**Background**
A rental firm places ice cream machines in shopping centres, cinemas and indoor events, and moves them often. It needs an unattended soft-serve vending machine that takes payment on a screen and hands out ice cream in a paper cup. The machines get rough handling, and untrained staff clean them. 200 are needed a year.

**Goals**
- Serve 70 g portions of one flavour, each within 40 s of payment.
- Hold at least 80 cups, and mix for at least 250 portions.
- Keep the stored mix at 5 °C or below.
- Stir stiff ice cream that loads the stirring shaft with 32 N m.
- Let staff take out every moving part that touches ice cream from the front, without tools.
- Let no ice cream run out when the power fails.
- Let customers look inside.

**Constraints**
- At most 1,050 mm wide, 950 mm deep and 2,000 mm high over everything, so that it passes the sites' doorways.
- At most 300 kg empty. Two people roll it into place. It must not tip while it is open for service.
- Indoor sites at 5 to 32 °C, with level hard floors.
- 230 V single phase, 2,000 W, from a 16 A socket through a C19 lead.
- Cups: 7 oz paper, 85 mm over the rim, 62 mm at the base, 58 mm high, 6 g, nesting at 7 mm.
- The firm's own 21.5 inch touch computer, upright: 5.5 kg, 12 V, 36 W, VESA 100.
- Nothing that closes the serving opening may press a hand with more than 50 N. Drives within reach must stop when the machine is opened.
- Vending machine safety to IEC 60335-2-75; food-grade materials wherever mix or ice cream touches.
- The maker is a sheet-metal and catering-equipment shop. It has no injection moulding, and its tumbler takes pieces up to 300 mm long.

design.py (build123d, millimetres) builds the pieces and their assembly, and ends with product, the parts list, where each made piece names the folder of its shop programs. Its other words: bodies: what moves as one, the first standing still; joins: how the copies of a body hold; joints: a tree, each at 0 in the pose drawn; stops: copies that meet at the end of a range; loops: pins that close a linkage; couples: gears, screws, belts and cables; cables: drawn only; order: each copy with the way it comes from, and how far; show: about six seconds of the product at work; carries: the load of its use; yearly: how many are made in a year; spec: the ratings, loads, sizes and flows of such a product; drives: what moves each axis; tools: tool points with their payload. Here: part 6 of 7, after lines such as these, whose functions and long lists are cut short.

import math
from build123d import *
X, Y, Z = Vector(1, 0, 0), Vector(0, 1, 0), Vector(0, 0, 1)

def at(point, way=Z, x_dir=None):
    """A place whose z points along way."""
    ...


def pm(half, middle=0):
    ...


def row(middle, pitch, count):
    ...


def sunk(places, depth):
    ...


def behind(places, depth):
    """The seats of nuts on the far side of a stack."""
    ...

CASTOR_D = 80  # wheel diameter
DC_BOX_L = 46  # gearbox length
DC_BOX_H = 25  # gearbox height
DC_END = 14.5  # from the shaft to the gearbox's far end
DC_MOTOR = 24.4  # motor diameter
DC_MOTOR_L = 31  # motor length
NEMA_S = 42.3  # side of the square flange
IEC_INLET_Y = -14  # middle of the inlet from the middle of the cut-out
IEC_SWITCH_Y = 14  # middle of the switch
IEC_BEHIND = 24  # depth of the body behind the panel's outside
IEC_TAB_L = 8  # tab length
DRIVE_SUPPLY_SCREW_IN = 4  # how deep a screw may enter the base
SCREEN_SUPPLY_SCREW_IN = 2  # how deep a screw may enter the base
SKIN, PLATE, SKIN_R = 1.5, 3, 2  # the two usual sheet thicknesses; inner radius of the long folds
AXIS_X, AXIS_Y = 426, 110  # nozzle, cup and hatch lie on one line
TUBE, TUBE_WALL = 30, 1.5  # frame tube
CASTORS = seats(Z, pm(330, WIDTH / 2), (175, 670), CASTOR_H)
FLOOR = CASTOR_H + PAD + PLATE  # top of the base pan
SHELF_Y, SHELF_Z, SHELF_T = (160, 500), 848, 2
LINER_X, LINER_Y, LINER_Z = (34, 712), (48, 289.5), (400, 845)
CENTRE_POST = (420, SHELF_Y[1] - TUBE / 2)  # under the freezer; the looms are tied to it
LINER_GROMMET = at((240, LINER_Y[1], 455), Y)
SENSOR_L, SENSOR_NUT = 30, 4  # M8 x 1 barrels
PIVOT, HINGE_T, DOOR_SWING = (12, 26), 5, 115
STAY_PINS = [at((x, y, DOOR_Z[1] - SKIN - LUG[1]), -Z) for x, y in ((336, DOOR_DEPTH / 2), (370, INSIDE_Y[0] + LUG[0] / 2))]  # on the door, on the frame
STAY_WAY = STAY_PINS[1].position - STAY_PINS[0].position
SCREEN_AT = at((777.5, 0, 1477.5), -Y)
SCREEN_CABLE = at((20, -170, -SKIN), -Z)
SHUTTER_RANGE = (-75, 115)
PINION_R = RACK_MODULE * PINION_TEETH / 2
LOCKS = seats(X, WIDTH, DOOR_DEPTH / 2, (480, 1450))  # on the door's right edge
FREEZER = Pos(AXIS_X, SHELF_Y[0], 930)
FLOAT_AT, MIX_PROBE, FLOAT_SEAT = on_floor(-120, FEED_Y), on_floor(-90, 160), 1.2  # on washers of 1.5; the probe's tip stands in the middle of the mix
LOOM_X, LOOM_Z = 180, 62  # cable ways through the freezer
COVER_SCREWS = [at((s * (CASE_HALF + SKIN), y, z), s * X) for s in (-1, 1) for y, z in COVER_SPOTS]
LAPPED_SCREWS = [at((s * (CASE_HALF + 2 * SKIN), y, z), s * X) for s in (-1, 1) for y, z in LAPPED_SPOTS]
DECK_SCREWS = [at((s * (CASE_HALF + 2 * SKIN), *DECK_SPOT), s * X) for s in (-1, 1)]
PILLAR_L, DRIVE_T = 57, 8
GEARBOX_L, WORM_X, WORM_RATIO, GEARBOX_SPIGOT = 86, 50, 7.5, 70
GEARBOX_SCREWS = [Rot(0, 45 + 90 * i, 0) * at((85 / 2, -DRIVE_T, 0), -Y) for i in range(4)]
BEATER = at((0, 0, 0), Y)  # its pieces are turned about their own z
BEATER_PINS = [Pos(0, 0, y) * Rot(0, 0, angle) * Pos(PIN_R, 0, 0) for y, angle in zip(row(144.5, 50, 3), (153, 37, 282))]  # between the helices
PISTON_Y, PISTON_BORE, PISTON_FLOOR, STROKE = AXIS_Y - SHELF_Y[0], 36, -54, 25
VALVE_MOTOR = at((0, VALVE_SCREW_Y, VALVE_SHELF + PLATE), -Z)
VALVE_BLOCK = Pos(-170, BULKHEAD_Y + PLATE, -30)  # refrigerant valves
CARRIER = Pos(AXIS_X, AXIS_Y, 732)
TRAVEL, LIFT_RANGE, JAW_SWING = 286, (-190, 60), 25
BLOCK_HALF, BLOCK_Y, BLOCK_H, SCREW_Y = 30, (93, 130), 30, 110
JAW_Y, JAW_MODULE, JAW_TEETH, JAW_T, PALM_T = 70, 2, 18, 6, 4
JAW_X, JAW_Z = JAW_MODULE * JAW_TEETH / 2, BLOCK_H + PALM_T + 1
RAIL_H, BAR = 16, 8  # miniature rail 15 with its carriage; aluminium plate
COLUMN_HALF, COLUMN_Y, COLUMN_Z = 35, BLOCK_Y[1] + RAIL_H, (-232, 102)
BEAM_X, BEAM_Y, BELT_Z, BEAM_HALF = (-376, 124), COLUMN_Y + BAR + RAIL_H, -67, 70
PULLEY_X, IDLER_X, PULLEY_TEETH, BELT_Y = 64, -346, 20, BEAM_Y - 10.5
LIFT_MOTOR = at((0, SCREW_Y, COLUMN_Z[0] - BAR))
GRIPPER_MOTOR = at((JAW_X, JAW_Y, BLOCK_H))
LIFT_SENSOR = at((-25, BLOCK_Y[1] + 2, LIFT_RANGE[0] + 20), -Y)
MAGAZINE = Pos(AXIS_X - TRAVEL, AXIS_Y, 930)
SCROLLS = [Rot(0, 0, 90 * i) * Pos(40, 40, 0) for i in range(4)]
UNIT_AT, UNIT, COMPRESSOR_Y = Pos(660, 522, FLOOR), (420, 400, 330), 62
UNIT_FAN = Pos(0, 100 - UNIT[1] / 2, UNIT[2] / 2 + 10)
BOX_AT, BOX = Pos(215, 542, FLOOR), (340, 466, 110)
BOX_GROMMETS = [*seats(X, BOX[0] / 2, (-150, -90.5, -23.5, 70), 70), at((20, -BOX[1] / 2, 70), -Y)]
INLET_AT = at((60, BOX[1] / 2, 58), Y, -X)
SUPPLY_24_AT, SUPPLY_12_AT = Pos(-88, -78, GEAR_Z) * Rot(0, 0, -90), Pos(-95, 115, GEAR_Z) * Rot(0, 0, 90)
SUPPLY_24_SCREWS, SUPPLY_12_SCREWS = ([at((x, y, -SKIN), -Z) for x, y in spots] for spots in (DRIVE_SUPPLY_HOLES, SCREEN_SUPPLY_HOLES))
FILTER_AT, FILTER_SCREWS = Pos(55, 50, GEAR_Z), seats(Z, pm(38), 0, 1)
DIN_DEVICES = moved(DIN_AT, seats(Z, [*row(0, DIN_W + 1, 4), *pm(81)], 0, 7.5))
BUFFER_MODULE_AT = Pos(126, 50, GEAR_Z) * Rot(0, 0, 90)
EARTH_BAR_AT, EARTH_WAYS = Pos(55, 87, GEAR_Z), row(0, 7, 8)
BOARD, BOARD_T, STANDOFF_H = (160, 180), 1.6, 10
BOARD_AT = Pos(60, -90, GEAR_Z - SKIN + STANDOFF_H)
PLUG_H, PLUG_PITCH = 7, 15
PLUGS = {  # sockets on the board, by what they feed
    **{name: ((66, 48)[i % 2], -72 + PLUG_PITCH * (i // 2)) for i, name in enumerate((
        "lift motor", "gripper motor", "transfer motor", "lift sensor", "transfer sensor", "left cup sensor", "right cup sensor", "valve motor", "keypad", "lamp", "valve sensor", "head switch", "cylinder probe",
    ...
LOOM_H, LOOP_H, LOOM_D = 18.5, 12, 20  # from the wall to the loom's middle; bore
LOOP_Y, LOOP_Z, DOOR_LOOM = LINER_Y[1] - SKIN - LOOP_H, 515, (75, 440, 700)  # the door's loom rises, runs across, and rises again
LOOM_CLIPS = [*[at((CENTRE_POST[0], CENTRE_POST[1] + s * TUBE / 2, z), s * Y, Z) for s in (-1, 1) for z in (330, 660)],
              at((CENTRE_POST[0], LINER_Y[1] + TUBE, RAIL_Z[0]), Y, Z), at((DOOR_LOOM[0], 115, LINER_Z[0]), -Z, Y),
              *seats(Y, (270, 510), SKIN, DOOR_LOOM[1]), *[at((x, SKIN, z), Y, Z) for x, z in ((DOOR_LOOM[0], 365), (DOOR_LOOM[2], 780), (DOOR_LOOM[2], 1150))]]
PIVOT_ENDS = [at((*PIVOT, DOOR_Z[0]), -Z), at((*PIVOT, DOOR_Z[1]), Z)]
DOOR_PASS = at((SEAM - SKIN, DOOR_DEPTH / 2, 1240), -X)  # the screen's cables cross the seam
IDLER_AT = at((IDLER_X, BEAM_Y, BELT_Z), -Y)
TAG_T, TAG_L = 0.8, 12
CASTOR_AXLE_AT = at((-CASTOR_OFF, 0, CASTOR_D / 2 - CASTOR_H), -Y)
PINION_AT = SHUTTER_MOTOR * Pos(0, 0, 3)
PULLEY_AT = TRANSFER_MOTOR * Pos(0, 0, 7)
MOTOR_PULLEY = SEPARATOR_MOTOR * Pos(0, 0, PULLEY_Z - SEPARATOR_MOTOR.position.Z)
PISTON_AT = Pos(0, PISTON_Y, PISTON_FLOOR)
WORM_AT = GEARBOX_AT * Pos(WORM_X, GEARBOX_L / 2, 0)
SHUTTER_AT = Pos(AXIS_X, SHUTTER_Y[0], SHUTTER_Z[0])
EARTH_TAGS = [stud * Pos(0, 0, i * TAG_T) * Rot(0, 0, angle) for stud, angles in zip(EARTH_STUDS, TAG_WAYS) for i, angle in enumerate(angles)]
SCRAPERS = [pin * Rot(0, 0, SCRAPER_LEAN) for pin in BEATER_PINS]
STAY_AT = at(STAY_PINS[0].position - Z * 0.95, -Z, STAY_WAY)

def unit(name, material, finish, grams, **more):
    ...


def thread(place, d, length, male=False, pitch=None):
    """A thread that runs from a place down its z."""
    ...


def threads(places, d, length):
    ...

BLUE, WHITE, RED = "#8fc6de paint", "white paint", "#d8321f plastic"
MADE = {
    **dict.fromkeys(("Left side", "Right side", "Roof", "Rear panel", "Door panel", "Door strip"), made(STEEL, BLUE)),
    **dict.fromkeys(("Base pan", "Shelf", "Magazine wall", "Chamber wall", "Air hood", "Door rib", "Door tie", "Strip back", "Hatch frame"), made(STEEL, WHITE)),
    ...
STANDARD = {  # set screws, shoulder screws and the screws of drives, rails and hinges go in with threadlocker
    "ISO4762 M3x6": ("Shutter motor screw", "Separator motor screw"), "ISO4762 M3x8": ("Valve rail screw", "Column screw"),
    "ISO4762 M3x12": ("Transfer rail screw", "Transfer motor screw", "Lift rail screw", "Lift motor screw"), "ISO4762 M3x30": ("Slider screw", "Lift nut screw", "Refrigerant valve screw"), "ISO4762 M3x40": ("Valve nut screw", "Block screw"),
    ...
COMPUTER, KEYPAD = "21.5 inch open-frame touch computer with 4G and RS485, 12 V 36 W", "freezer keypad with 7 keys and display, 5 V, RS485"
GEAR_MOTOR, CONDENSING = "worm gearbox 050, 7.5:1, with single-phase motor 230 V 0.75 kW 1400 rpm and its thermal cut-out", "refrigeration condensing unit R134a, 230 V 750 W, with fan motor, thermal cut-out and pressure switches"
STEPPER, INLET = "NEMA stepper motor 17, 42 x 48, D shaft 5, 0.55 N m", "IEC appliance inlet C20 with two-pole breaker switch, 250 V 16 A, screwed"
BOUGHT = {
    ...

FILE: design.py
    "Gearbox": unit(GEAR_MOTOR, "aluminium", "grey paint", 2400, threads=threads(sunk(GEARBOX_SCREWS, DRIVE_T), 8, 14)), "Gearbox wheel": unit(GEAR_MOTOR, "phosphor bronze", "bronze", 1100),
    "Beater motor": unit(GEAR_MOTOR, "aluminium", "grey paint", 7400), "Beater rotor": unit(GEAR_MOTOR, "steel C45", "steel", 3100),
    "Key": unit("parallel key A 8 x 7 x 50", "steel C45", "steel", 21), "Coupling washer": unit("large washer 8.4 x 32 x 3", "mild steel S235", "zinc steel", 18),
    "Thumb screw": unit("knurled thumb screw M6 x 40, DIN 464, A2", "stainless steel 304", "steel", 32, threads=[thread(Pos(), 6, 40, True)]),
    "Keypad": unit(KEYPAD, "FR4", "white plastic", 120), "Keypad display": unit(KEYPAD, "glass", "#1f8f8a plastic", 40), "Lamp": unit("sealed LED batten 340, warm white, 24 V 6 W", "PC", "#fff3d0 plastic", 140),
    "Condenser": unit(CONDENSING, "zinc steel", "zinc steel", 12850), "Condenser fan": unit(CONDENSING, "aluminium", "aluminium", 152),
    "Compressor": unit(CONDENSING, "mild steel S235", "black steel", 15500), "Unit pipes": unit(CONDENSING, "copper", "copper", 350),
    "Refrigerant valves": unit("two refrigerant solenoid valves on a manifold, 24 V 8 W each", "brass", "brass", 520),
    "Tee": unit("copper solder tee 3/8 inch", "copper", "copper", 12), "Elbow": unit("copper solder elbow 3/8 inch", "copper", "copper", 8), "Capillary cap": unit("copper solder reducer 3/8 inch to capillary", "copper", "copper", 4),
    "Cup": unit("paper cup 7 oz", "card", "white plastic", 6, prop=True), "Cup stack": unit("100 paper cups 7 oz", "card", "#fff6dc plastic", 600, prop=True),
    "Mains inlet": unit(INLET, "pa6", "black plastic", 28), "Mains switch": unit(INLET, "pc", "red plastic", 1.5),
    "Drive supply": unit("enclosed power supply 24 V 200 W, 8.8 A, 215 x 115 x 30", "aluminium", "aluminium", 660, threads=threads(sunk(SUPPLY_24_SCREWS, SKIN), 4, DRIVE_SUPPLY_SCREW_IN)),
    "Screen supply": unit("enclosed power supply 12 V 100 W, 8.5 A, 129 x 97 x 30", "aluminium", "aluminium", 340, threads=threads(sunk(SUPPLY_12_SCREWS, SKIN), 3, SCREEN_SUPPLY_SCREW_IN)),
    "Mains filter": unit("mains filter 250 V 16 A", "zinc steel", "zinc steel", 180), "DIN rail": unit("DIN rail 35 x 7.5, 176 long", "zinc steel", "zinc steel", 60),
    "Breaker": unit("residual-current breaker with overload trip, 2 poles, 230 V C16, 30 mA", "PA6 V0", "light grey plastic", 210),
    "Contactor": unit("modular contactor 230 V 25 A, 1.3 kW, coil 24 V", "PA6 V0", "light grey plastic", 230), "Stop relay": unit("safety relay 24 V, 3 inputs, 3 outputs of 6 A, one of them off-delayed, signal output for input 3", "PA6 V0", "yellow plastic", 240),
    "Screen fuse": unit("DIN rail fuse terminal with fuse 5 x 20, 4 A", "PA6 V0", "light grey plastic", 25),
    "Current transducer": unit("DIN rail AC current transducer 0-10 A to 0-5 V, supply 24 V", "PA6 V0", "light grey plastic", 70),
    "Buffer module": unit("supercapacitor buffer module 24 V, 120 J, with mains-fail output", "aluminium", "aluminium", 150), "Earth bar": unit("earth bar, 8 ways, 2.5 mm2", "brass", "brass", 55),
}
PIECES = {**{name: {"folder": name.lower().replace(" ", "_"), **piece} for name, piece in MADE.items()}, **{name: {"bought": size} for size, names in STANDARD.items() for name in names}, **BOUGHT}
COUNTS = {  # of the pieces that come more than once
    2: ("Front post", "Rear post", "Liner rail", "Upright", "Small grommet", "Loop clip", "Cup sensor", "Door switch nut", "Hinge plate", "Hinge pin", "Hinge bolt", "Stay lug", "Stay screw", "Foot pad", "Foot stud", "Foot base", "Foot nut",
        "Air seal", "Capillary cap", "Door rib", "Door tie", "Hinge boss", "Hinge bush", "Bracket stud", "Buffer stud",
        "Buffer", "Shutter guide", "Shutter sensor", "Jacket ring", "Foam shell", "Hopper wall", "Short foam", "Float seal", "Float nut", "Suction riser", "Side cover", "Deck screw", "Fascia screw", "Beater helix", "Beater ring",
        "Lock body", "Lock plug", "Lock nut", "Lock hook", "Hook screw", "Lock keeper", "Freezer sensor nut", "Lamp screw",
        "Refrigerant valve screw", "Transfer rail", "Transfer carriage", "Transfer stop", "Clamp screw", "Lift stop", "Foot plate screw", "Top plate screw", "Separator screw", "Tube clip", "Inlet screw", "Inlet nut", "Contactor"),
    3: ("Cross rail", "Rack screw", "Beater pin", "Scraper", "Valve rail screw", "Plate grommet", "Guard stud", "Guard nut"),
    4: ("Castor pad", "Castor plate", "Castor fork", "Castor wheel", "Castor pedal", "Screen supply screw", "Cup sensor nut", "Hatch screw", "Display screw", "Screen screw", "Shutter motor screw", "Tray pin", "Rail dowel", "Pillar", "Head stud", "Freezer screw", "Pillar screw", "Gearbox screw",
        "Hand nut", "Slider screw", "Valve bracket screw", "Valve motor screw", "Valve nut screw", "Keypad stud", "Keypad nut", "Unit bolt", "Unit nut", "Beam bolt", "Freezer nut", "Box nut", "Transfer motor screw", "Lift motor screw", "Lift nut screw",
        "Block screw", "Arm screw", "Gripper motor screw", "Spacer", "Scroll", "Scroll pulley", "Scroll set screw", "Separator motor screw", "Tube clip screw", "Box screw", "Lid screw", "Drive supply screw"),
    6: ("Side rail", "Frame sleeve", "Beater arm", "Liner screw", "Guide stud", "Shutter sensor nut", "Earth stud", "Earth nut", "Board standoff", "Board screw"),
    8: ("Grommet", "Rear screw", "Stud nut", "Column screw", "Lift rail screw", "Spacer screw", "Gear screw", "Earth tag"), 10: ("Pane clip", "Window screw"), 11: ("Loom clip",), 16: ("Castor bolt", "Cover screw"), 18: ("Transfer rail screw",),
}
COUNT = {name: count for count, names in COUNTS.items() for name in names}


def copies(*names):
    """All copies of the named pieces; a name with a number, or a group, stands for itself."""
    return [copy for name in names for copy in ([name] if name[-1].isdigit() or name[0] == "@" else [f"{name}-{i + 1}" for i in range(COUNT.get(name, 1))])]


def some(name, *numbers):
    return [f"{name}-{n}" for n in numbers]


def joined(how, many, *hosts):
    """Each copy of many to each of the hosts."""
    return [[a, b, how] for a in copies(*([many] if isinstance(many, str) else many)) for b in copies(*hosts)]


def paired(how, first, second):
    return [[a, b, how] for a, b in zip(*(copies(side) if isinstance(side, str) else side for side in (first, second)))]


def put(way, travel, *names):
    return {"put": copies(*names), "from": tuple(way), "travel": travel}


def led(path, *names):
    return {"put": copies(*names), "path": [tuple(move) for move in path]}


def under(screws, covered, carriage, shift):
    """A rail's screws; the carriage is slid aside for those that it covers."""
    late = some(screws, *covered)
    return [put(-Y, 18, *[copy for copy in copies(screws) if copy not in late]), {**put(-Y, 22, *late), "aside": dict.fromkeys(copies(carriage), tuple(shift))}]


def first(*names):
    return {"put": copies(*names)}


def dc_parts(name):
    return [f"{name} {part}" for part in ("gearbox", "motor", "motor tags", "motor shaft")]


def group(name, *steps):
    return {"group": name, "steps": list(steps)}


def each(places, travel, name):
    """Copies that come along the z of their own places."""
    return [put(Plane(place).z_dir, travel, copy) for place, copy in zip(places, copies(name))]


def joint(name, kind, on, moves, place, span=None, **more):
    return {"name": name, "type": kind, "on": on, "moves": moves, "at": tuple(place.position), "axis": tuple(Plane(place).z_dir), **({"range": span} if span else {}), **more}


LOCK_NAMES = ("lower lock", "upper lock")
BODIES = {
    "cabinet": copies("Base pan"),
    "door": copies("Door panel", "Door strip", "Door tie", "Door rib", "Hatch frame", "Hinge boss", "Hinge bush", "Door gasket", "Window bezel", "Pane gasket", "Pane", "Pane clip", "Window screw", "Hatch bezel", "Hatch screw", "Screen back", "Screen housing",
                   "Touch computer", "Touch screen", "Display screw", "Screen screw", "Lock body", "Lock nut", "Guide stud", "Bracket stud", "Buffer stud", "Buffer", "Shutter guide", "Stud nut", "Shutter bracket", "Shutter gearbox",
                   "Shutter motor", "Shutter motor tags", "Seam grommet", "Grommet-7", "Earth stud-4", "Earth tag-6", "Earth nut-4", "Strip back", "Head guard", "Guard stud", "Guard nut", "Hatch switch", "Stay lug-1", "Stay screw-1",
                   "Shutter motor screw", "Shutter sensor", "Shutter sensor nut", *some("Loom clip", 7, 8, 9, 10, 11)),
    "stay": copies("Door stay"),
    **{name: [f"{part}-{i}" for part in ("Lock plug", "Lock hook", "Hook screw")] for i, name in enumerate(LOCK_NAMES, 1)},
    "shutter": copies("Shutter", "Shutter edge", "Rack", "Rack screw", "Hatch magnet"),
    "pinion": copies("Pinion", "Pinion set screw", "Shutter motor shaft"),
    "beater": copies("Beater shaft", "Beater ring", "Beater helix", "Beater pin", "Beater arm", "Scraper", "Pusher", "Shaft seal", "Coupling", "Key", "Coupling washer", "Coupling screw", "Gearbox wheel"),
    "beater rotor": copies("Beater rotor"),
    "piston": copies("Piston", "Piston ring", "Stem ring", "Thumb screw", "Valve slider", "Valve carriage", "Slider screw", "Valve nut", "Valve nut screw"),
    "valve screw": copies("Valve lead screw"),
    "fan": copies("Condenser fan"),
    "column": copies("Column", "Column screw", "Transfer carriage", "Belt clamp", "Clamp screw", "Lift rail", "Lift rail screw", "Lift stop", "Foot plate", "Foot plate screw", "Top plate", "Top plate screw", "Top bush",
                     "Lift motor", "Lift motor screw", "Lift sensor", "Lift sensor nut", "Loop clip-2"),
    "transfer pulley": copies("Transfer motor shaft", "Transfer pulley", "Transfer set screw"),
    "idler": copies("Idler"),
    "lift screw": copies("Lift lead screw"),
    "arm": copies("Lift block", "Lift carriage", "Lift nut", "Lift nut screw", "Block screw", "Palm", "Pedestal", "Arm screw", "Gripper gearbox", "Gripper motor", "Gripper motor tags", "Gripper motor screw", "Jaw washer", "Jaw screw", "Jaw stop", "Cup"),
    "right jaw": copies("Right jaw", "Jaw set screw", "Gripper motor shaft"),
    "left jaw": copies("Left jaw"),
    **{f"{part} {i}": [f"Castor {part}-{i}"] for part in ("fork", "wheel", "pedal") for i in (1, 2, 3, 4)},
    "separator": copies("Separator motor shaft", "Separator pulley", "Separator set screw"),
    **{f"scroll {i}": [f"Scroll-{i}", f"Scroll pulley-{i}", f"Scroll set screw-{i}", *["Counting screw-1"] * (i == 2)] for i in (1, 2, 3, 4)},
}
JOINTS = [
    joint("transfer", "slide", "cabinet", "column", CARRIER * at((0, COLUMN_Y + BAR, BELT_Z), X), (-TRAVEL, 0)),
    joint("lift", "slide", "column", "arm", CARRIER * Pos(0, BLOCK_Y[1], BLOCK_H / 2), LIFT_RANGE),
    joint("gripper", "hinge", "arm", "right jaw", CARRIER * Pos(JAW_X, JAW_Y, JAW_Z), (0, JAW_SWING)),
    joint("left jaw", "hinge", "arm", "left jaw", CARRIER * Pos(-JAW_X, JAW_Y, JAW_Z), (-JAW_SWING, 0)),
    joint("separator", "hinge", "cabinet", "separator", MAGAZINE * MOTOR_PULLEY),
    *[joint(f"scroll {i + 1}", "hinge", "cabinet", f"scroll {i + 1}", MAGAZINE * place) for i, place in enumerate(SCROLLS)],
    joint("valve", "slide", "cabinet", "piston", FREEZER * PISTON_AT, (0, STROKE)),
    joint("beater", "hinge", "cabinet", "beater", FREEZER * BEATER),
    joint("door", "hinge", "cabinet", "door", PIVOT_ENDS[0], (0, DOOR_SWING), after=dict.fromkeys(LOCK_NAMES, 90), holds_by="hand"),
    joint("stay", "hinge", "door", "stay", STAY_AT),
    *[joint(name, "hinge", "door", name, lock, (0, 90), holds_by=[f"Lock plug-{i}", f"Lock body-{i}"]) for i, (name, lock) in enumerate(zip(LOCK_NAMES, LOCKS), 1)],
    joint("shutter", "slide", "door", "shutter", SHUTTER_AT, SHUTTER_RANGE),
    joint("pinion", "hinge", "door", "pinion", PINION_AT),
    joint("transfer pulley", "hinge", "cabinet", "transfer pulley", CARRIER * PULLEY_AT),
    joint("idler", "hinge", "cabinet", "idler", CARRIER * IDLER_AT),
    joint("lift screw", "hinge", "column", "lift screw", CARRIER * LIFT_MOTOR),
    joint("valve screw", "hinge", "cabinet", "valve screw", FREEZER * VALVE_MOTOR),
    joint("beater rotor", "hinge", "cabinet", "beater rotor", FREEZER * WORM_AT),
    *[hinge for i, place in enumerate(CASTORS, 1) for hinge in (
        joint(f"castor {i}", "hinge", "cabinet", f"fork {i}", place), joint(f"wheel {i}", "hinge", f"fork {i}", f"wheel {i}", place * CASTOR_AXLE_AT),
        joint(f"brake {i}", "hinge", f"fork {i}", f"pedal {i}", place * CASTOR_AXLE_AT * Pos(-0.2 * CASTOR_D, 0.49 * CASTOR_D + 6), (0, 15), holds_by=[f"Castor pedal-{i}", f"Castor fork-{i}"]))],
    joint("fan", "hinge", "cabinet", "fan", UNIT_AT * UNIT_FAN * BEATER),
]
COUPLES = [
    {"follows": "transfer pulley", "drive": "transfer", "ratio": 360 / (2 * PULLEY_TEETH), "between": ["Transfer pulley-1", "Belt clamp-1"], "belt": "Transfer belt-1"},
    {"follows": "idler", "drive": "transfer pulley", "between": ["Idler-1", "Transfer pulley-1"], "belt": "Transfer belt-1"},
    {"follows": "lift screw", "drive": "lift", "ratio": -360 / 8, "between": ["Lift lead screw-1", "Lift nut-1"], "unit": True},
    {"follows": "valve screw", "drive": "valve", "ratio": 360 / 2, "between": ["Valve lead screw-1", "Valve nut-1"], "unit": True},
    {"follows": "beater rotor", "drive": "beater", "ratio": WORM_RATIO, "between": ["Beater rotor-1", "Gearbox wheel-1"], "unit": True},
    {"follows": "left jaw", "drive": "gripper", "ratio": -1, "between": ["Left jaw-1", "Right jaw-1"]},
    {"follows": "pinion", "drive": "shutter", "ratio": -math.degrees(1 / PINION_R), "between": ["Pinion-1", "Rack-1"]},
    *[{"follows": f"scroll {i}", "drive": "separator", "between": [f"Scroll pulley-{i}", "Separator pulley-1"], "belt": "Separator belt-1"} for i in (1, 2, 3, 4)],
]
STOPS = [{"joint": name, "at": value, "between": copies(*pair)} for name, value, *pair in (
    ("transfer", -TRAVEL, "Column", "Transfer stop-1"), ("transfer", 0, "Column", "Transfer stop-2"), ("lift", LIFT_RANGE[0], "Lift block", "Lift stop-1"), ("lift", LIFT_RANGE[1], "Lift block", "Lift stop-2"),
    ("valve", 0, "Piston", "Head"), ("valve", STROKE, "Valve carriage", "Valve bracket"), ("shutter", SHUTTER_RANGE[0], "Shutter", "Buffer-1"), ("shutter", SHUTTER_RANGE[1], "Shutter edge", "Buffer-2"),
    ("left jaw", 0, "Left jaw", "Jaw stop"), ("left jaw", -JAW_SWING, "Left jaw", "Jaw stop"), ("door", DOOR_SWING, "Door stay", "Stay screw-2"))]
LOOPS = [{"between": ["stay", "cabinet"], "type": "slot", "at": tuple(STAY_PINS[1].position), "axis": (0, 0, 1), "along": tuple(STAY_WAY.normalized())}]
DRIVES = [{"joint": name, "by": copies(*by), "rated": rated, "peak": peak, "speed": speed, "brake": name == "lift"} for name, by, rated, peak, speed in (
    ("transfer", ("Transfer motor", "Transfer motor shaft"), 26, 43, 200), ("lift", ("Lift motor", "Lift lead screw"), 60, 120, 80), ("gripper", ("Gripper gearbox", "Gripper motor shaft"), 1, 1.5, 50),
    ("separator", ("Separator gearbox", "Separator motor shaft"), 0.5, 1, 180), ("valve", ("Valve motor", "Valve lead screw"), 200, 260, 20), ("beater", ("Beater motor", "Beater rotor"), 32, 60, 1120),
    ("shutter", ("Shutter gearbox", "Shutter motor shaft"), 17, 28, 90), ("fan", ("Condenser", "Condenser fan"), 0.1, 0.15, 7800))]

JOINS = [
    # Frame and skins: MIG; the skins are stitched from inside
    *joined("weld", ("Castor pad", "Front post", "Rear post", "Centre post"), "Base pan"), *joined("weld", "Centre post", "Cross rail-2"), *paired("weld", "Side rail", copies("Front post") * 3), *paired("weld", "Side rail", copies("Rear post") * 3),
    *joined("weld", ("Cross rail-1", "Head rail"), "Front post"), *joined("weld", "Cross rail-3", "Rear post"), *joined("weld", "Liner rail-1", *some("Side rail", 1, 2)),
    *joined("weld", ("Liner rail-2", "Cross rail-2"), *some("Side rail", 3, 4)), *joined("weld", "Upright", "Liner rail"), *joined("weld", "Shelf", "Liner rail-2", "Cross rail-2"),
    *joined("weld", ("Magazine wall", "Chamber wall"), "Shelf"), *joined("weld", "Magazine wall", "Side rail-5"), *joined("weld", "Chamber wall", "Head rail"), *joined("weld", "Left side", "Front post-1", "Rear post-1"),
    *joined("weld", "Right side", "Front post-2", "Rear post-2"), *joined("weld", "Roof", "Head rail", "Cross rail-3"), *joined("weld", "Hinge plate-1", "Base pan"), *joined("weld", "Lock keeper", "Front post-2"),
    *joined("weld", ("Foot pad", "Air hood"), "Base pan"), *paired("weld", "Frame sleeve", copies(*["Head rail"] * 2, *some("Upright", 1, 1, 2, 2))), *joined("weld", "Stay lug-2", "Head rail"),
    *joined("glue", "Air seal", "Air hood"), *joined("press", "Box nut", "Base pan"), *joined("press", "Unit nut", "Condenser"), *joined("weld", "Tray pin", "Liner"), *joined("snap", "Hose grommet", "Liner"),
    *paired("weld", "Hinge pin", "Hinge plate"), *joined("rests", "Drip tray", "Liner"), *paired("snap", "Grommet", copies("Liner", *["Electrical box"] * 5, "Door strip", "Air hood")), *joined("snap", "Seam grommet", "Door panel"),
    *paired("snap", "Plate grommet", copies("Front plate", "Bulkhead", "Bulkhead")), *paired("snap", "Small grommet", copies("Magazine wall", "Fascia")),
    *paired("glue", "Loom clip", copies(*["Centre post"] * 4, "Liner rail-1", "Liner", *["Door panel"] * 5)), *paired("glue", "Loop clip", copies("Liner", "Column")),
    # Door: each hinge boss is welded to its flange and, with a TIG bead of 12 at either end, to the side wall; the outer bead lies in the open corner
    *joined("weld", ("Door strip", "Door tie", "Door rib", "Hinge boss", "Hatch frame", "Stay lug-1", "Strip back"), "Door panel"), *joined("weld", ("Door tie", "Strip back"), "Door strip"), *joined("press", ("Guide stud", "Bracket stud", "Guard stud", "Buffer stud"), "Hatch frame"),
    *paired("press", "Hinge bush", "Hinge boss"), *joined("glue", ("Door gasket", "Pane gasket", "Screen housing"), "Door panel"),
    *joined("glue", "Shutter edge", "Shutter"), *joined("press", "Hatch magnet", "Rack"),
    *joined("weld", ("Cylinder end", "Jacket ring", "Jacket spiral", "Feed socket", "Front plate"), "Cylinder"), *joined("weld", "Jacket", "Jacket ring"), *joined("weld", ("Cylinder end", "Pillar", "Coupling guard"), "Bulkhead"),
    *joined("weld", "Head stud", "Front plate"), *joined("weld", "Hopper wall-1", "Hopper wall-2"), *joined("weld", ("Hopper wall", "Feed socket"), "Hopper floor"), *joined("solder", "Hopper coil", "Hopper wall"), *joined("weld", "Deck", "Hopper wall"),
    *joined("solder", ("Inlet pipe", "Outlet pipe"), "Jacket"), *joined("solder", ("Outlet pipe", "Suction riser-1", "Suction line"), "Tee"), *joined("solder", ("Suction riser-2", "Hopper coil"), "Elbow"), *joined("solder", "Suction riser", "Pressure regulator"),
    *joined("solder", ("Suction line", "Liquid line"), "Unit pipes"), *joined("solder", "Liquid line", "Refrigerant valves"), *paired("solder", "Capillary cap", copies("Inlet pipe", "Hopper coil")),
    *paired("press", "Freezer nut", copies("Front plate", "Bulkhead") * 2), *joined("glue", "Suction sleeve", "Suction line"), *joined("glue", "Foam shell", "Jacket"), *joined("glue", "Thermistor", "Cylinder"),
    *joined("glue", ("Long foam", "Rear foam", "Short foam"), "Deck", "Floor foam"), *joined("press", "Rear bush", "Cylinder end"), *joined("press", "Shaft seal", "Beater shaft"), *joined("rests", "Air tube", "Feed socket"), *joined("rests", "Air sleeve", "Hopper floor"),
    *joined("rests", "Hopper lid", "Deck"), *joined("weld", "Lid liner", "Hopper lid"),
    *joined("weld", "Beater ring", "Beater shaft", "Beater helix"), *joined("weld", "Beater arm", "Beater shaft"), *paired("weld", "Beater arm", some("Beater pin", 1, 1, 2, 2, 3, 3)), *paired("snap", "Scraper", "Beater pin"),
    *joined("press", ("Head bush", "Head magnet"), "Head"), *joined("weld", "Keypad stud", "Fascia"), *joined("glue", "Oval", "Fascia"),
    # Carrier, magazine and electrics
    *joined("press", ("Transfer stop", "Rail dowel"), "Beam"), *joined("press", "Lift stop", "Column"), *joined("press", "Top bush", "Top plate"), *joined("rests", "Cup", "Pedestal"),
    *joined("snap", ("Cup tube", "Cup cover"), "Tube clip"), *joined("weld", "Cup chute", "Separator floor"), *joined("press", "Board standoff", "Gear plate"), *paired("press", "Earth stud", copies("Gear plate", "Gear plate", "Base pan", "Hatch frame", "Rear panel", "Bulkhead")),
    *joined("snap", ("Breaker", "Contactor", "Stop relay", "Screen fuse", "Current transducer"), "DIN rail"),
]

ORDER = [
    # Cabinet
    first("Base pan"), put(-Z, 60, "Castor pad", "Foot pad", "Box nut", "Earth stud-3"), put(Z, 20, "Front post", "Rear post", "Centre post", "Air hood"), put(X, 40, *some("Side rail", 2, 4, 6)), put(-X, 40, *some("Side rail", 1, 3, 5)), put(-Y, 40, "Cross rail-1", "Head rail"), put(Y, 40, "Cross rail-3"),
    put(Z, 40, "Liner rail", "Cross rail-2"), put(-Y, 40, "Upright"), put(Z, 32, *some("Frame sleeve", 1, 2)), put(-Y, 32, *some("Frame sleeve", 3, 4, 5, 6)), put(Z, 20, "Shelf"), put(Z, 60, "Stay lug-2"),
    put(-Y, 60, "Chamber wall"), put(Z, 40, "Magazine wall"), put(-X, 20, "Lock keeper"), put(-X, 40, "Left side"), put(X, 40, "Right side"), put(Z, 40, "Roof"),
    group("lower hinge", first("Hinge plate-1"), put(Z, 30, "Hinge pin-1")), put(-Z, 30, "@lower hinge"), put(-Z, 60, "Castor plate", "Castor fork", "Castor wheel", "Castor pedal"),
    *[led((-Z * 16, way * 40, -Z * 100), *copies("Castor bolt")[i::2]) for i, way in enumerate((-Y, Y))], put(-Y, 10, "Small grommet-1"), put(Z, 10, "Earth tag-4"), put(Z, 10, "Earth tag-5"), put(Z, 10, "Earth nut-3"),
    group("left foot", first("Foot stud-1", "Foot base-1"), put(Z, 40, "Foot nut-1")), group("right foot", first("Foot stud-2", "Foot base-2"), put(Z, 40, "Foot nut-2")), put(-Z, 30, "@left foot"), put(-Z, 30, "@right foot"),
    led((-X * 10, Y * 200), "Grommet-8"), put(Y, 480, "Air seal"), *each(LOOM_CLIPS[:4], 10, "Loom clip"), led((Y * 20, -X * 60, Y * 500), "Loom clip-5"),
    group("condensing unit", first("Condenser", "Condenser fan", "Compressor", "Unit pipes"), put(Z, 8, "Unit nut")), led((Z, Y * 600), "@condensing unit"), put(-Z, 20, "Unit bolt"),
    # Electrical box
    group("gear", first("Gear plate"), put(-Z, 12, "Board standoff", *some("Earth stud", 1, 2)), put(Z, 20, "Drive supply", "Screen supply", "Mains filter", "Buffer module", "Earth bar", "DIN rail", "Controller board", *some("Earth tag", 1, 2)),
          put(Z, 10, "Earth tag-3"), put(Z, 10, *some("Earth nut", 1, 2)), put(-Z, 10, "Drive supply screw", "Screen supply screw"), put(Z, 12, "Gear screw", "Board screw"), put(Z, 20, "Stop relay", "Contactor", "Breaker", "Screen fuse", "Current transducer")),
    group("box", first("Electrical box"), put(Z, 120, "@gear"), put(Y, 40, "Mains inlet", "Mains switch"), put(Y, 12, "Inlet screw"), put(-Y, 8, "Inlet nut"), put(X, 10, *some("Grommet", 2, 3, 4, 5)), put(-Y, 10, "Grommet-6")),
    led((Z * 10, Y * 520), "@box"), put(Z, 12, "Box screw"), put(Z, 20, "Box lid"), put(Z, 12, "Lid screw"),
    # Freezer
    group("hopper", first("Hopper wall-1"), put(Y, 20, "Hopper wall-2"), put(-Z, 20, "Hopper floor"), put(Z, 250, "Hopper coil"), put(Z, 20, "Deck"), put(-Y, 20, "Long foam")),
    group("header", first("Tee"), put(Z, 20, "Suction riser-1"), put(Z, 20, "Pressure regulator"), put(Z, 20, "Suction riser-2"), put(Z, 20, "Elbow")),
    group("drive", first("Gearbox", "Gearbox wheel", "Beater motor", "Beater rotor"), put(-Y, 20, "Drive plate"), put(-Y, 24, "Gearbox screw"),
          group("coupling", first("Coupling"), put(X, 10, "Key")), put(-Y, 110, "@coupling"), put(Y, 10, "Coupling washer"), put(Y, 24, "Coupling screw")),
    *[group(f"hinge {i}", first(f"Beater pin-{i}"), put(-Y, 10, f"Beater arm-{2 * i - 1}"), put(Y, 10, f"Beater arm-{2 * i}")) for i in (1, 2, 3)],
    group("beater", first("Beater shaft"), put(-Y, 60, "Beater ring-1"), put(Y, 90, "Beater ring-2"), put(-Y, 270, "Beater helix"), *[put(Plane(BEATER * pin).x_dir, 50, f"@hinge {i}") for i, pin in enumerate(BEATER_PINS, 1)],
          *[put(Plane(BEATER * blade).x_dir, 25, f"Scraper-{i}") for i, blade in enumerate(SCRAPERS, 1)], put(-Y, 55, "Pusher"), put(Y, 75, "Shaft seal")),
    group("lid", first("Hopper lid"), put(-Z, 40, "Lid foam"), put(-Z, 20, "Lid liner")),
    group("piston", first("Piston"), put(-Z, 45, "Stem ring"), put(-Z, 12, "Piston ring")),
    group("head", first("Head"), put(Y, 20, "Head bush", "Head magnet", "Head seal"), put(-Z, 12, "Nozzle"), put(Z, 125, "@piston")),
    group("valve drive", first("Valve motor", "Valve lead screw", "Valve nut"), put(-Z, 100, "Valve bracket"), put(-Z, 8, "Valve motor screw"), put(-Z, 50, "Valve slider"), put(-Z, 42, "Valve nut screw")),
    group("fascia", first("Fascia"), put(Y, 14, "Keypad stud"), put(-Y, 10, "Oval"), put(Y, 20, "Keypad", "Keypad display"), put(Y, 8, "Keypad nut"), put(Z, 10, "Lamp", "Small grommet-2"), put(Z, 10, "Lamp screw")),
    group("air tube", first("Air tube"), put(-Z, 15, "Air tube ring"), put(Z, 240, "Air sleeve ring")),
    group("front plate", first("Front plate"), put(Z, 8, *some("Freezer nut", 1, 3))), group("bulkhead", first("Bulkhead"), put(Z, 8, *some("Freezer nut", 2, 4)), put(-Y, 12, "Earth stud-6")),
    group("freezer", first("Cylinder"), put(Y, 230, "Jacket spiral"), put(-Y, 30, "Jacket ring-1"), put(Y, 250, "Jacket"), put(Y, 60, "Jacket ring-2"), put(Y, 10, "Cylinder end"), put(Z, 10, "Feed socket"),
          put(-X, 10, "Inlet pipe"), put(X, 10, "Outlet pipe"), put(-Y, 40, "@front plate"), put(-Y, 10, "Head stud"), put(Y, 60, "@bulkhead"), put(Y, 10, "Pillar"), put(Y, 20, "Coupling guard"), put(Z, 290, "@hopper"), put(Y, 20, "@header"),
          put(Y, 10, "Capillary cap", *some("Plate grommet", 2, 3)), put(-Y, 10, "Plate grommet-1"), put(Z, 10, "Float seal"), put(Y, 10, "Earth tag-8"), put(Y, 10, "Earth nut-6"), put(-Z, 8, "Drain elbow"),
          put(-Y, 32, "Valve sensor"), put(Y, 10, "Head switch"), put(-Y, 14, "Freezer sensor nut-1"), put(Y, 30, "Freezer sensor nut-2"), *each([FLOAT_AT], 20, "Float switch"), *each(behind([FLOAT_AT], 0), 16, "Float nut-1"),
          led((Z * 8, X * 300), "Foam shell-1"), put(-Z, 80, "Foam shell-2"), led((X * 100, Y * 25, X * 300), "Thermistor"), led((Y * 9.5, X * 430), "Floor foam"), *each([MIX_PROBE], 20, "Mix probe"), *each(behind([MIX_PROBE], 0), 30, "Float nut-2"),
          put(Y, 290, "Short foam"), put(Y, 120, "Rear foam"),
          *[led((-Z * 22, way * 20), cover) for way, cover in zip((-X, X), copies("Side cover"))], *each(COVER_SCREWS + LAPPED_SCREWS, 10, "Cover screw"), *each(DECK_SCREWS, 12, "Deck screw"),
          put(Y, 70, "Rear bush"), put(Y, 10, "Refrigerant valves"), put(Y, 32, "Refrigerant valve screw"), put(Y, 60, "@drive"), put(Y, 24, "Pillar screw"), put(-Y, 330, "@beater"),
          put(-Y, 10, "Valve rail", "Valve carriage"), *under("Valve rail screw", (2,), "Valve carriage", Z * 25), put(-Y, 20, "@valve drive"), put(-Y, 10, "Valve bracket screw"), put(-Y, 32, "Slider screw"),
          put(-Y, 140, "@fascia"), put(-Y, 10, "Fascia screw"), led((-Y * 36, -Z * 30, -Y * 120), "@head"), led((X * 50, -Y * 15, -Z * 200), "Thumb screw"), put(-Y, 20, "Hand nut"),
          put(Z, 30, "@air tube"), put(Z, 260, "Air sleeve"), put(Z, 30, "@lid")),
    group("liner", first("Liner"), put(Z, 10, "Tray pin"), put(Y, 10, "Grommet-1", "Hose grommet"), put(-Y, 10, "Loop clip-1")), put(-Y, 260, "@liner"), put(-Y, 12, "Liner screw"), led((-Z * 50, -Y * 150), "Loom clip-6"),
    led((Z * 5, -Y * 700), "@freezer"), *[led((-Z * 60, way * 600), *copies("Freezer screw")[i::2]) for i, way in enumerate((-Y, Y))], put(Y, 60, "Suction line"), put(Y, 60, "Liquid line"),
    {"put": copies("Suction sleeve"), "in_place": "opened"},  # slit along its length, it is closed round the pipe after brazing
    # Chamber and carrier
    put(-X, 6, "Cup sensor nut-2"), put(X, 6, "Cup sensor nut-4"), put(X, 32, "Cup sensor-1"), put(-X, 32, "Cup sensor-2"), put(X, 18, "Cup sensor nut-1"), put(-X, 18, "Cup sensor nut-3"),
    put(-Y, 32, "Door switch"), put(-Y, 10, "Door switch nut-1"), put(Y, 22, "Door switch nut-2"), put(-Y, 50, "Service switch"), put(Y, 50, "Service switch nut"),
    group("lift drive", first("Lift motor", "Lift lead screw", "Lift nut"), put(Z, 360, "Foot plate"), put(Z, 14, "Lift motor screw"), put(Z, 120, "Lift block"), put(Z, 32, "Lift nut screw")),
    group("top plate", first("Top plate"), put(Z, 10, "Top bush")),
    group("column", first("Column"), put(Y, 10, "Belt clamp", "Loop clip-2"), put(-Y, 21, "Clamp screw"), put(-Y, 12, "Lift stop"), put(-Y, 32, "Lift sensor"), put(-Y, 16, "Lift sensor nut")),
    group("gripper", first("Palm"), put(-Z, 20, *dc_parts("Gripper")), put(Z, 8, "Gripper motor screw"), put(Z, 12, "Right jaw", "Jaw washer", "Jaw stop"), put(X, 20, "Jaw set screw"), put(Z, 12, "Left jaw"), put(Z, 14, "Jaw screw")),
    group("carrier", first("Beam"), put(-Y, 12, "Rail dowel"), put(-Y, 10, "Transfer rail", "Transfer carriage"), *under("Transfer rail screw", (8, 9, 17, 18), "Transfer carriage", -X * 70), put(-Y, 12, "Transfer stop"), put(Y, 30, "Transfer motor", "Transfer stator", "Transfer leads", "Transfer motor shaft"),
          put(-Y, 14, "Transfer motor screw"), put(-Y, 20, "Transfer pulley", "Idler spacer"), put(X, 8, "Transfer set screw"), put(-Y, 10, "Idler"), put(-Y, 24, "Idler screw"), {"put": copies("Transfer belt"), "in_place": "wound"},
          put(-Y, 32, "Transfer sensor"), put(-Y, 16, "Transfer sensor nut"), put(-Y, 20, "@column"), put(-Y, 14, "Column screw"), put(-Y, 10, "Lift rail", "Lift carriage"), *under("Lift rail screw", (6,), "Lift carriage", -Z * 50),
          put(-Y, 70, "@lift drive"), put(-Z, 18, "Foot plate screw"), put(-Y, 42, "Block screw"),
          put(-Y, 40, "Pedestal"), put(-Z, 12, *some("Arm screw", 3, 4)), put(-Y, 40, "@gripper"), put(Z, 120, *some("Arm screw", 1, 2)), put(Z, 14, "@top plate"), put(Z, 14, "Top plate screw")),
    put(-Y, 320, "@carrier"), put(-Y, 22, "Beam bolt"), led((Z * 2, -Y * 200), "Drip tray"), led((Z * 45, -Y * 150), "Cup"),
    # Cup magazine
    *[group(f"scroll {i + 1}", first(f"Scroll-{i + 1}"), put(-Z, 24, f"Scroll pulley-{i + 1}"), put(Plane(place).x_dir, 6, f"Scroll set screw-{i + 1}"), *[put(Z, 12, "Counting screw")] * (i == 1)) for i, place in enumerate(SCROLLS)],
    group("separator", first("Separator floor"), put(-Z, 10, "Cup chute"), put(-Z, 20, *dc_parts("Separator")), put(Z, 8, "Separator motor screw"), put(Z, 16, "Separator pulley"), put(-Y, 8, "Separator set screw"),
          *[put(Z, 10, f"@scroll {i}") for i in (1, 2, 3, 4)], {"put": copies("Separator belt"), "in_place": "wound"}, put(Z, 10, "Spacer"), put(-Z, 12, *some("Spacer screw", 1, 2, 3, 4)), put(Z, 10, "Separator top"),
          put(Z, 12, *some("Spacer screw", 5, 6, 7, 8)), put(Z, 14, "Separator sensor"), put(Z, 22, "Separator sensor nut"), put(Z, 50, "Cup tube"), put(Y, 70, "Tube clip")),
    put(-Y, 180, "@separator"), put(-Y, 12, "Separator screw"), put(Y, 18, "Tube clip screw"), led((Z * 72, -Y * 200), "Cup stack"), put(-Y, 60, "Cup cover"),
    # Door
    group("screen", first("Screen back"), put(-Y, 10, "Screen housing"), put(-Y, 50, "Touch computer", "Touch screen"), put(Y, 12, "Display screw")),
    group("shutter", first("Rack"), put(-Y, 10, "Hatch magnet"), put(-Y, 10, "Shutter"), put(-Y, 14, "Rack screw"), put(Z, 10, "Shutter edge"), put(X, 10, "Shutter guide-1"), put(-X, 10, "Shutter guide-2")),
    group("shutter drive", first("Shutter bracket"), put(Y, 20, *dc_parts("Shutter")), put(-Y, 8, "Shutter motor screw"), put(Y, 10, "Shutter sensor", "Hatch switch"), put(-Y, 8, *some("Shutter sensor nut", 1, 3, 5)),
          put(Y, 26, *some("Shutter sensor nut", 2, 4, 6)), put(-Y, 14, "Pinion"), put(-X, 8, "Pinion set screw")),
    group("hatch frame", first("Hatch frame"), put(-Y, 18, "Guide stud", "Bracket stud", "Guard stud", "Buffer stud", "Earth stud-4")),
    group("door", first("Door panel"), put(X, 20, "Door strip"), put(Y, 50, "Door rib", "Stay lug-1"), *[led((X * 30, Y * 60), boss) for boss in copies("Hinge boss")], put(Y, 10, "Door tie"), put(Y, 10, "Strip back"),
          put(Y, 20, "@hatch frame"), put(Y, 10, "Earth tag-6"), put(Y, 50, "Grommet-7"), put(Y, 10, "Earth nut-4"), put(-X, 10, "Seam grommet"), put(-Z, 12, "Hinge bush-1"), put(Z, 12, "Hinge bush-2"),
          put(-Y, 10, "Window bezel", "Hatch bezel"), put(Y, 10, "Pane gasket", "Hatch screw", "Buffer"), put(Y, 10, "Pane"), put(Y, 10, "Pane clip"), put(Y, 20, "Window screw"), put(-Y, 20, "@screen"), put(Y, 50, "Screen screw"),
          put(Y, 20, "@shutter"), put(Y, 8, *some("Stud nut", 1, 2, 3, 4, 5, 6)), put(Y, 20, "@shutter drive"), put(Y, 8, *some("Stud nut", 7, 8)),
          put(X, 42, "Lock body", "Lock plug"), led((-X * 40, Y * 50), "Lock nut"), put(Y, 12, "Head guard"), put(Y, 12, "Guard nut"), put(Y, 10, "Door gasket", *some("Loom clip", 7, 8, 9, 10, 11))),
    {**led((Z * 18, -Y * 100), "@door"), "turn": {"at": tuple(PIVOT_ENDS[0].position), "axis": (0, 0, -1), "angle": 90}}, *[led((-X * 14, Y * 300, -X * 100, Y * 600), name) for name in ("Lock hook", "Hook screw")],
    group("upper hinge", first("Hinge plate-2"), put(-Z, 20, "Hinge pin-2")), put(Z, 20, "@upper hinge"), put(Z, 22, "Hinge bolt"), led((-Z * 10, Y * 900), "Door stay"), led((-Z * 40, Y * 900), "Stay screw"),
    group("rear panel", first("Rear panel"), put(Y, 12, "Earth stud-5"), put(-Y, 10, "Earth tag-7"), put(-Y, 10, "Earth nut-5")), put(Y, 30, "@rear panel"), put(Y, 18, "Rear screw"),
]

#   230 V, 10.1 A at most: inlet with breaker switch, 16 A > residual-current breaker C16 > filter > both supplies and both contactors; all cores 1.5 mm2.
#     Earth, on studs that are left bare: inlet > gear plate > door and earth bar; earth bar > both supplies, beater motor, condensing unit, freezer and frame; frame > rear panel.
#     Current transducer > beater contactor (25 A) > beater motor, 5 A. Compressor contactor (25 A) > condensing unit with its fan and pressure switches, 3.3 A.
#   24 V, 8.8 A: drive supply > buffer module > fuse of 8 A on the board > stop relay, a converter for 5 V, 1 A (processor, keypad), a fuse of 0.5 A for the sensors, and one of 1.5 A for lamp, refrigerant valves and compressor coil.
#   24 V drives: board > the stop relay's three outputs > a fuse each on the board.
#     Carrier with the lift's brake, and separator, 4 A: only with door and hatch shut. Shutter, 1 A: only with the door shut.
#     Draw valve and beater coil, 2 A: with the door shut or the service key held turned, so that the freezer is drained and washed from its keypad. This output drops 2 s late.
#     With the door open, the controller runs both only while the keypad's leftmost button is held too, and stops them as soon as either is let go; the relay's signal output tells it of the key.
#     When the mains fails or the door opens during a serving, the valve is shut first: that takes 1.3 s and 40 J of the buffer's 120.
#   12 V, 8.5 A: screen supply > fuse of 4 A > touch computer, 3 A.
# Drivers and inputs, each with a socket of its name on the board and a cable of its own. Only leads of one pin-out share a plug:
#   JST XH with 4 pins for steppers, 3 for 24 V sensors, 2 for coils and lamp; JST VH with 2 for gear motors; JST PH with 6 for the lift motor and its brake, 4 for the keypad, 3 for screen data, 2 for the probes.
#   transfer, lift and valve motors: a DRV8825 module each, set to 1.5 A and enabled on its own; gripper, separator and shutter motors: a DRV8871 each, limited to 0.27, 0.43 and 0.4 A (they stall at 0.65 A).
#   Beater coil, compressor coil, hopper valve, cylinder valve, lamp, lift brake: a low-side switch each. The worms and the valve's screw lock themselves; without power the lift's brake holds it.
#   Home, cup, shutter, head and float sensors, and the buffer's mains-fail signal: 24 V inputs; both probes and the beater's current: analogue inputs; screen data and keypad: RS485. The beater waits for the head switch.
#   The beater's current tells the ice cream's stiffness and ends the freezing; over 32 N m it stops the beater. The hopper valve opens only with the cylinder's, so the compressor is never starved.
to = dict  # a corner of a cable's way, by the coordinates that change
LANES = [Vector(i, j, -i - j) * 4.8 for i, j in ((0, 0), (1, 0), (1, -1), (0, -1), (-1, 0), (-1, 1), (0, 1))]  # side by side along every axis
BEND, UNDER_LID = 3.4, FLOOR + 96  # bend radius in diameters
GREY, BLACK, EARTH = "grey plastic", "black rubber", "#8fb52a plastic"


def laid(d, body, *way):
    """Points and headings along a way of corners."""
    corners = []
    for step in way:
        corners.append(Vector(*[step.get(k, v) for k, v in zip("xyz", corners[-1])]) if isinstance(step, dict) else Vector(step))
    legs = [(b - a).normalized() for a, b in zip(corners, corners[1:])]
    points = [(corners[0], legs[0])]
    for corner, before, after in zip(corners[1:], legs, legs[1:]):
        if (reach := BEND * d * math.tan(math.radians(before.get_angle(after) / 2))) > 0.2:
            points += [(corner - before * reach, before), (corner + after * reach, after)]
    return [[body, [round(v, 1) for v in point], [round(v, 3) for v in heading]] for point, heading in [*points, (corners[-1], legs[-1])]]


def cable(d, finish, *way, **moving):
    """A cable on the cabinet; it hangs in a free loop to each moving body that it goes on along."""
    return {"d": d, "finish": finish, "through": laid(d, "cabinet", *way) + [point for body, more in moving.items() for point in laid(d, body, *more)]}


def spot(frame, x=0, y=0, z=0):
    return (frame * Pos(x, y, z)).position


def plug(name):
    return spot(BOX_AT * BOARD_AT, *PLUGS[name], BOARD_T + PLUG_H)


def din(device, x, y):
    return spot(BOX_AT * DIN_DEVICES[device], x, y, 40)


def earth(tag, beyond=0):
    return spot(EARTH_TAGS[tag], TAG_L + beyond, 0, 2)


def tail(sensor):
    return spot(sensor, z=-SENSOR_L)


def tags(motor, y=0):
    return spot(motor, DC_END - DC_BOX_L - DC_MOTOR_L - 8, y, -DC_BOX_H / 2)


def to_tags(motor, whole):
    """A motor's cable as its two wires, side by side; they part for the two tags."""
    *way, _, (body, _, heading) = whole["through"]
    ends = sorted((tags(motor, y) for y in pm(0.33 * DC_MOTOR)), key=sum)
    return [{"d": 1.6, "finish": finish, "through": [*[[b, [round(v + by, 1) for v in point], h] for b, point, h in way], [body, [round(v, 1) for v in end], heading]]}
            for by, finish, end in zip(pm(0.6), (BLACK, RED), ends)]


def link(d, finish, start, end, lift=0):
    """A cable over the gear in the box."""
    return cable(d, finish, start, to(z=UNDER_LID + lift), to(x=end.X, y=end.Y), end)


def capillary(x, cap, y, turns):
    """From a refrigerant valve through a standing coil to the cap of its evaporator."""
    start, end = spot(FREEZER * VALVE_BLOCK, x, 33, 5), spot(FREEZER * cap, z=2)
    r, rise = (end.X - start.X) / 2, (end.Z - start.Z) / (2 * turns + 1) / math.pi
    wound = [(Vector(start.X + r - r * math.cos(a), y + r * math.sin(a), start.Z + rise * a), Vector(r * math.sin(a), r * math.cos(a), rise).normalized()) for a in (i * math.pi / 2 for i in range(4 * turns + 3))]
    return {"d": 2.5, "finish": "copper", "through": [["cabinet", [round(v, 1) for v in point], [round(v, 3) for v in heading]] for point, heading in [(start, Y), *wound, (end, -Y)]]}


def loom(grommet, lane, start, *way):
    """From a socket or terminal, out of the box by a grommet, and on in a lane."""
    mouth, shift = BOX_AT * BOX_GROMMETS[grommet], LANES[lane]
    inside = spot(mouth, z=-14) + shift - Plane(mouth).z_dir * shift.dot(Plane(mouth).z_dir)
    rise = [to(z=inside.Z)] if start.Z < inside.Z - 30 and (start - inside).length < 100 else [to(z=UNDER_LID), inside - Plane(mouth).z_dir * 60 + Z * (UNDER_LID - inside.Z), inside - Plane(mouth).z_dir * 15]
    return [start, *rise, inside, *[{k: v + getattr(shift, k.upper()) for k, v in step.items()} for step in way]]


POST, BEHIND_SHELF, LOOM_LEVEL = CENTRE_POST[0], SHELF_Y[1] + 14, spot(FREEZER, z=LOOM_Z).Z
CARRIER_WAY = (to(x=POST), to(y=LINER_Y[1] + TUBE + LOOM_H))

COLUMN_WAY = (*CARRIER_WAY, to(z=LINER_GROMMET.position.Z), to(x=LINER_GROMMET.position.X), to(y=LOOP_Y), to(x=AXIS_X - TRAVEL / 2))
RIGHT_WAY = (to(x=POST), to(z=780), to(x=AXIS_X + LOOM_X), to(y=BEHIND_SHELF))
FREEZER_WAY = (*RIGHT_WAY, to(z=LOOM_LEVEL))
LEFT_WAY = (to(x=POST), to(z=780), to(x=190))
HOPPER_WAY = (*LEFT_WAY, to(z=LOOM_LEVEL), to(x=AXIS_X - LOOM_X), to(y=425))
DOOR_WAY = (to(y=140), to(x=DOOR_LOOM[0]), to(z=LINER_Z[0] - LOOM_H), to(y=90), to(z=320))
SUPPLY_24_IN, SUPPLY_24_EARTH, SUPPLY_24_OUT = (spot(BOX_AT * SUPPLY_24_AT, 99, y, 19.5) for y in (-40.25, -30.75, -2.25))
SUPPLY_12_IN, SUPPLY_12_EARTH, SUPPLY_12_OUT = (spot(BOX_AT * SUPPLY_12_AT, 56, y, 19.5) for y in (-31.25, -21.75, -2.75))
BUFFER_IN, BUFFER_OUT, BUFFER_SIGNAL = (spot(BOX_AT * BUFFER_MODULE_AT, -24, y, 36) for y in row(0, 12, 3))
EARTH_BAR = [spot(BOX_AT * EARTH_BAR_AT, x, 0, 12) for x in EARTH_WAYS]
INLET_TABS, INLET_EARTH = (spot(BOX_AT * INLET_AT, 0, y, -IEC_BEHIND - IEC_TAB_L) for y in (IEC_SWITCH_Y, IEC_INLET_Y + 4))


def filter_tab(x, y):
    return spot(BOX_AT * FILTER_AT, x, y, 30)


def on_column(lane, *way):
    return [Vector(AXIS_X + 20, LOOP_Y, LOOP_Z) + LANES[lane], *way]


def on_door(lane, *way):
    return [Vector(DOOR_LOOM[0], SKIN + LOOM_H, 345) + LANES[lane], to(z=DOOR_LOOM[1] + LANES[lane].Z), *way]


def to_screen(lane, x):
    hole, shift = (SCREEN_AT * SCREEN_CABLE).position, LANES[lane] * 0.55
    return on_door(lane, to(x=DOOR_LOOM[2] + LANES[lane].X), to(y=DOOR_PASS.position.Y + shift.Y, z=DOOR_PASS.position.Z + shift.Z), to(x=hole.X + x), to(z=hole.Z), to(y=-14), to(z=SCREEN_AT.position.Z - 130))


CABLES = [
    # In the box
    cable(5, BLACK, INLET_TABS, to(y=INLET_TABS.Y - 18), to(z=UNDER_LID + 10.5), to(x=din(3, 0, 31).X, y=din(3, 0, 31).Y), din(3, 0, 31)),
    cable(3, EARTH, INLET_EARTH, to(y=INLET_EARTH.Y - 11), to(x=earth(0).X - 23), to(y=earth(0, 26).Y), earth(0, 12), earth(0)),
    link(5, BLACK, din(3, 0, -31), filter_tab(24, 0)), link(5, BLACK, filter_tab(-8, 0), din(2, -8, -31)),
    link(5, BLACK, filter_tab(-16, 8), din(5, 0, 31), 6), link(5, BLACK, din(5, 0, -27), din(1, -8, -31), 6), link(3, GREY, plug("beater current"), din(5, 0, -37), -8),
    link(5, BLACK, filter_tab(-24, -12), SUPPLY_24_IN, 6), link(5, BLACK, filter_tab(-24, 16), SUPPLY_12_IN, 6),
    link(5, GREY, SUPPLY_24_OUT, BUFFER_IN, -14), link(5, GREY, BUFFER_OUT, plug("power"), -20), link(3, GREY, BUFFER_SIGNAL, plug("buffer"), -26),
    link(4.5, BLACK, SUPPLY_12_OUT, din(4, 0, 31), -6), link(5, GREY, plug("stop relay"), din(0, -8, -31)),
    link(4.5, GREY, plug("beater coil"), din(1, 10, -31), -8), link(4.5, GREY, plug("compressor coil"), din(2, 10, -31), -8),  # two cores each
    # Mains to the freezer, and earth
    cable(6.5, BLACK, *loom(3, 2, din(1, 0, 31), to(x=POST), to(z=800)), to(x=spot(FREEZER * WORM_AT).X, y=650), spot(FREEZER * WORM_AT, 0, 99, 120)),
    cable(6.5, BLACK, *loom(3, 6, din(2, 0, 31), to(x=POST + 12)), to(z=spot(UNIT_AT, z=175).Z), to(y=spot(UNIT_AT, y=COMPRESSOR_Y + 104).Y), spot(UNIT_AT, -31, COMPRESSOR_Y + 104, 175)),
    cable(3, EARTH, earth(2), earth(2, 12), to(z=UNDER_LID - 30), to(x=EARTH_BAR[0].X, y=EARTH_BAR[0].Y), EARTH_BAR[0]),
    link(3, EARTH, EARTH_BAR[1], SUPPLY_12_EARTH, -2), link(3, EARTH, EARTH_BAR[2], SUPPLY_24_EARTH, -6),
    cable(3, EARTH, *loom(3, 4, EARTH_BAR[3], to(x=POST - 10)), to(x=earth(3).X, y=earth(3, 18).Y), earth(3, 18), earth(3)),
    cable(3, EARTH, *loom(3, 1, EARTH_BAR[4], to(x=POST), to(z=790)), to(x=spot(FREEZER * WORM_AT, 12).X, y=650), spot(FREEZER * WORM_AT, 12, 99, 120)),
    cable(3, EARTH, *loom(3, 5, EARTH_BAR[5], to(x=POST + 12)), to(z=spot(UNIT_AT, z=182).Z), to(y=spot(UNIT_AT, y=COMPRESSOR_Y + 104).Y), spot(UNIT_AT, -31, COMPRESSOR_Y + 104, 182)),
    cable(3, EARTH, *loom(3, 3, EARTH_BAR[6], to(x=POST), to(z=750)), to(x=earth(7, 14).X), to(z=earth(7).Z), earth(7, 14), earth(7)),
    cable(3, EARTH, earth(4), earth(4, 25), to(z=420), to(y=earth(6).Y), earth(6)),  # long enough to set the rear panel aside
    # Carrier
    cable(4.5, BLACK, *loom(0, 3, plug("lift motor"), *COLUMN_WAY), column=on_column(3, to(x=365), to(y=spot(CARRIER * LIFT_MOTOR).Y), to(z=spot(CARRIER * LIFT_MOTOR, z=-40).Z), spot(CARRIER * LIFT_MOTOR, -NEMA_S / 2, 0, -40))),  # six cores, two of them for the brake
    cable(3, GREY, *loom(0, 5, plug("lift sensor"), *COLUMN_WAY), column=on_column(5, to(x=tail(CARRIER * LIFT_SENSOR).X, y=283), to(z=tail(CARRIER * LIFT_SENSOR).Z), tail(CARRIER * LIFT_SENSOR))),
    *to_tags(CARRIER * GRIPPER_MOTOR, cable(3.5, BLACK, *loom(0, 0, plug("gripper motor"), *COLUMN_WAY), column=on_column(0, to(x=380), to(y=246), to(z=700), to(y=216), to(z=665)),
          arm=[(340, 216, 725), to(z=tags(CARRIER * GRIPPER_MOTOR).Z), to(y=tags(CARRIER * GRIPPER_MOTOR).Y), tags(CARRIER * GRIPPER_MOTOR)])),
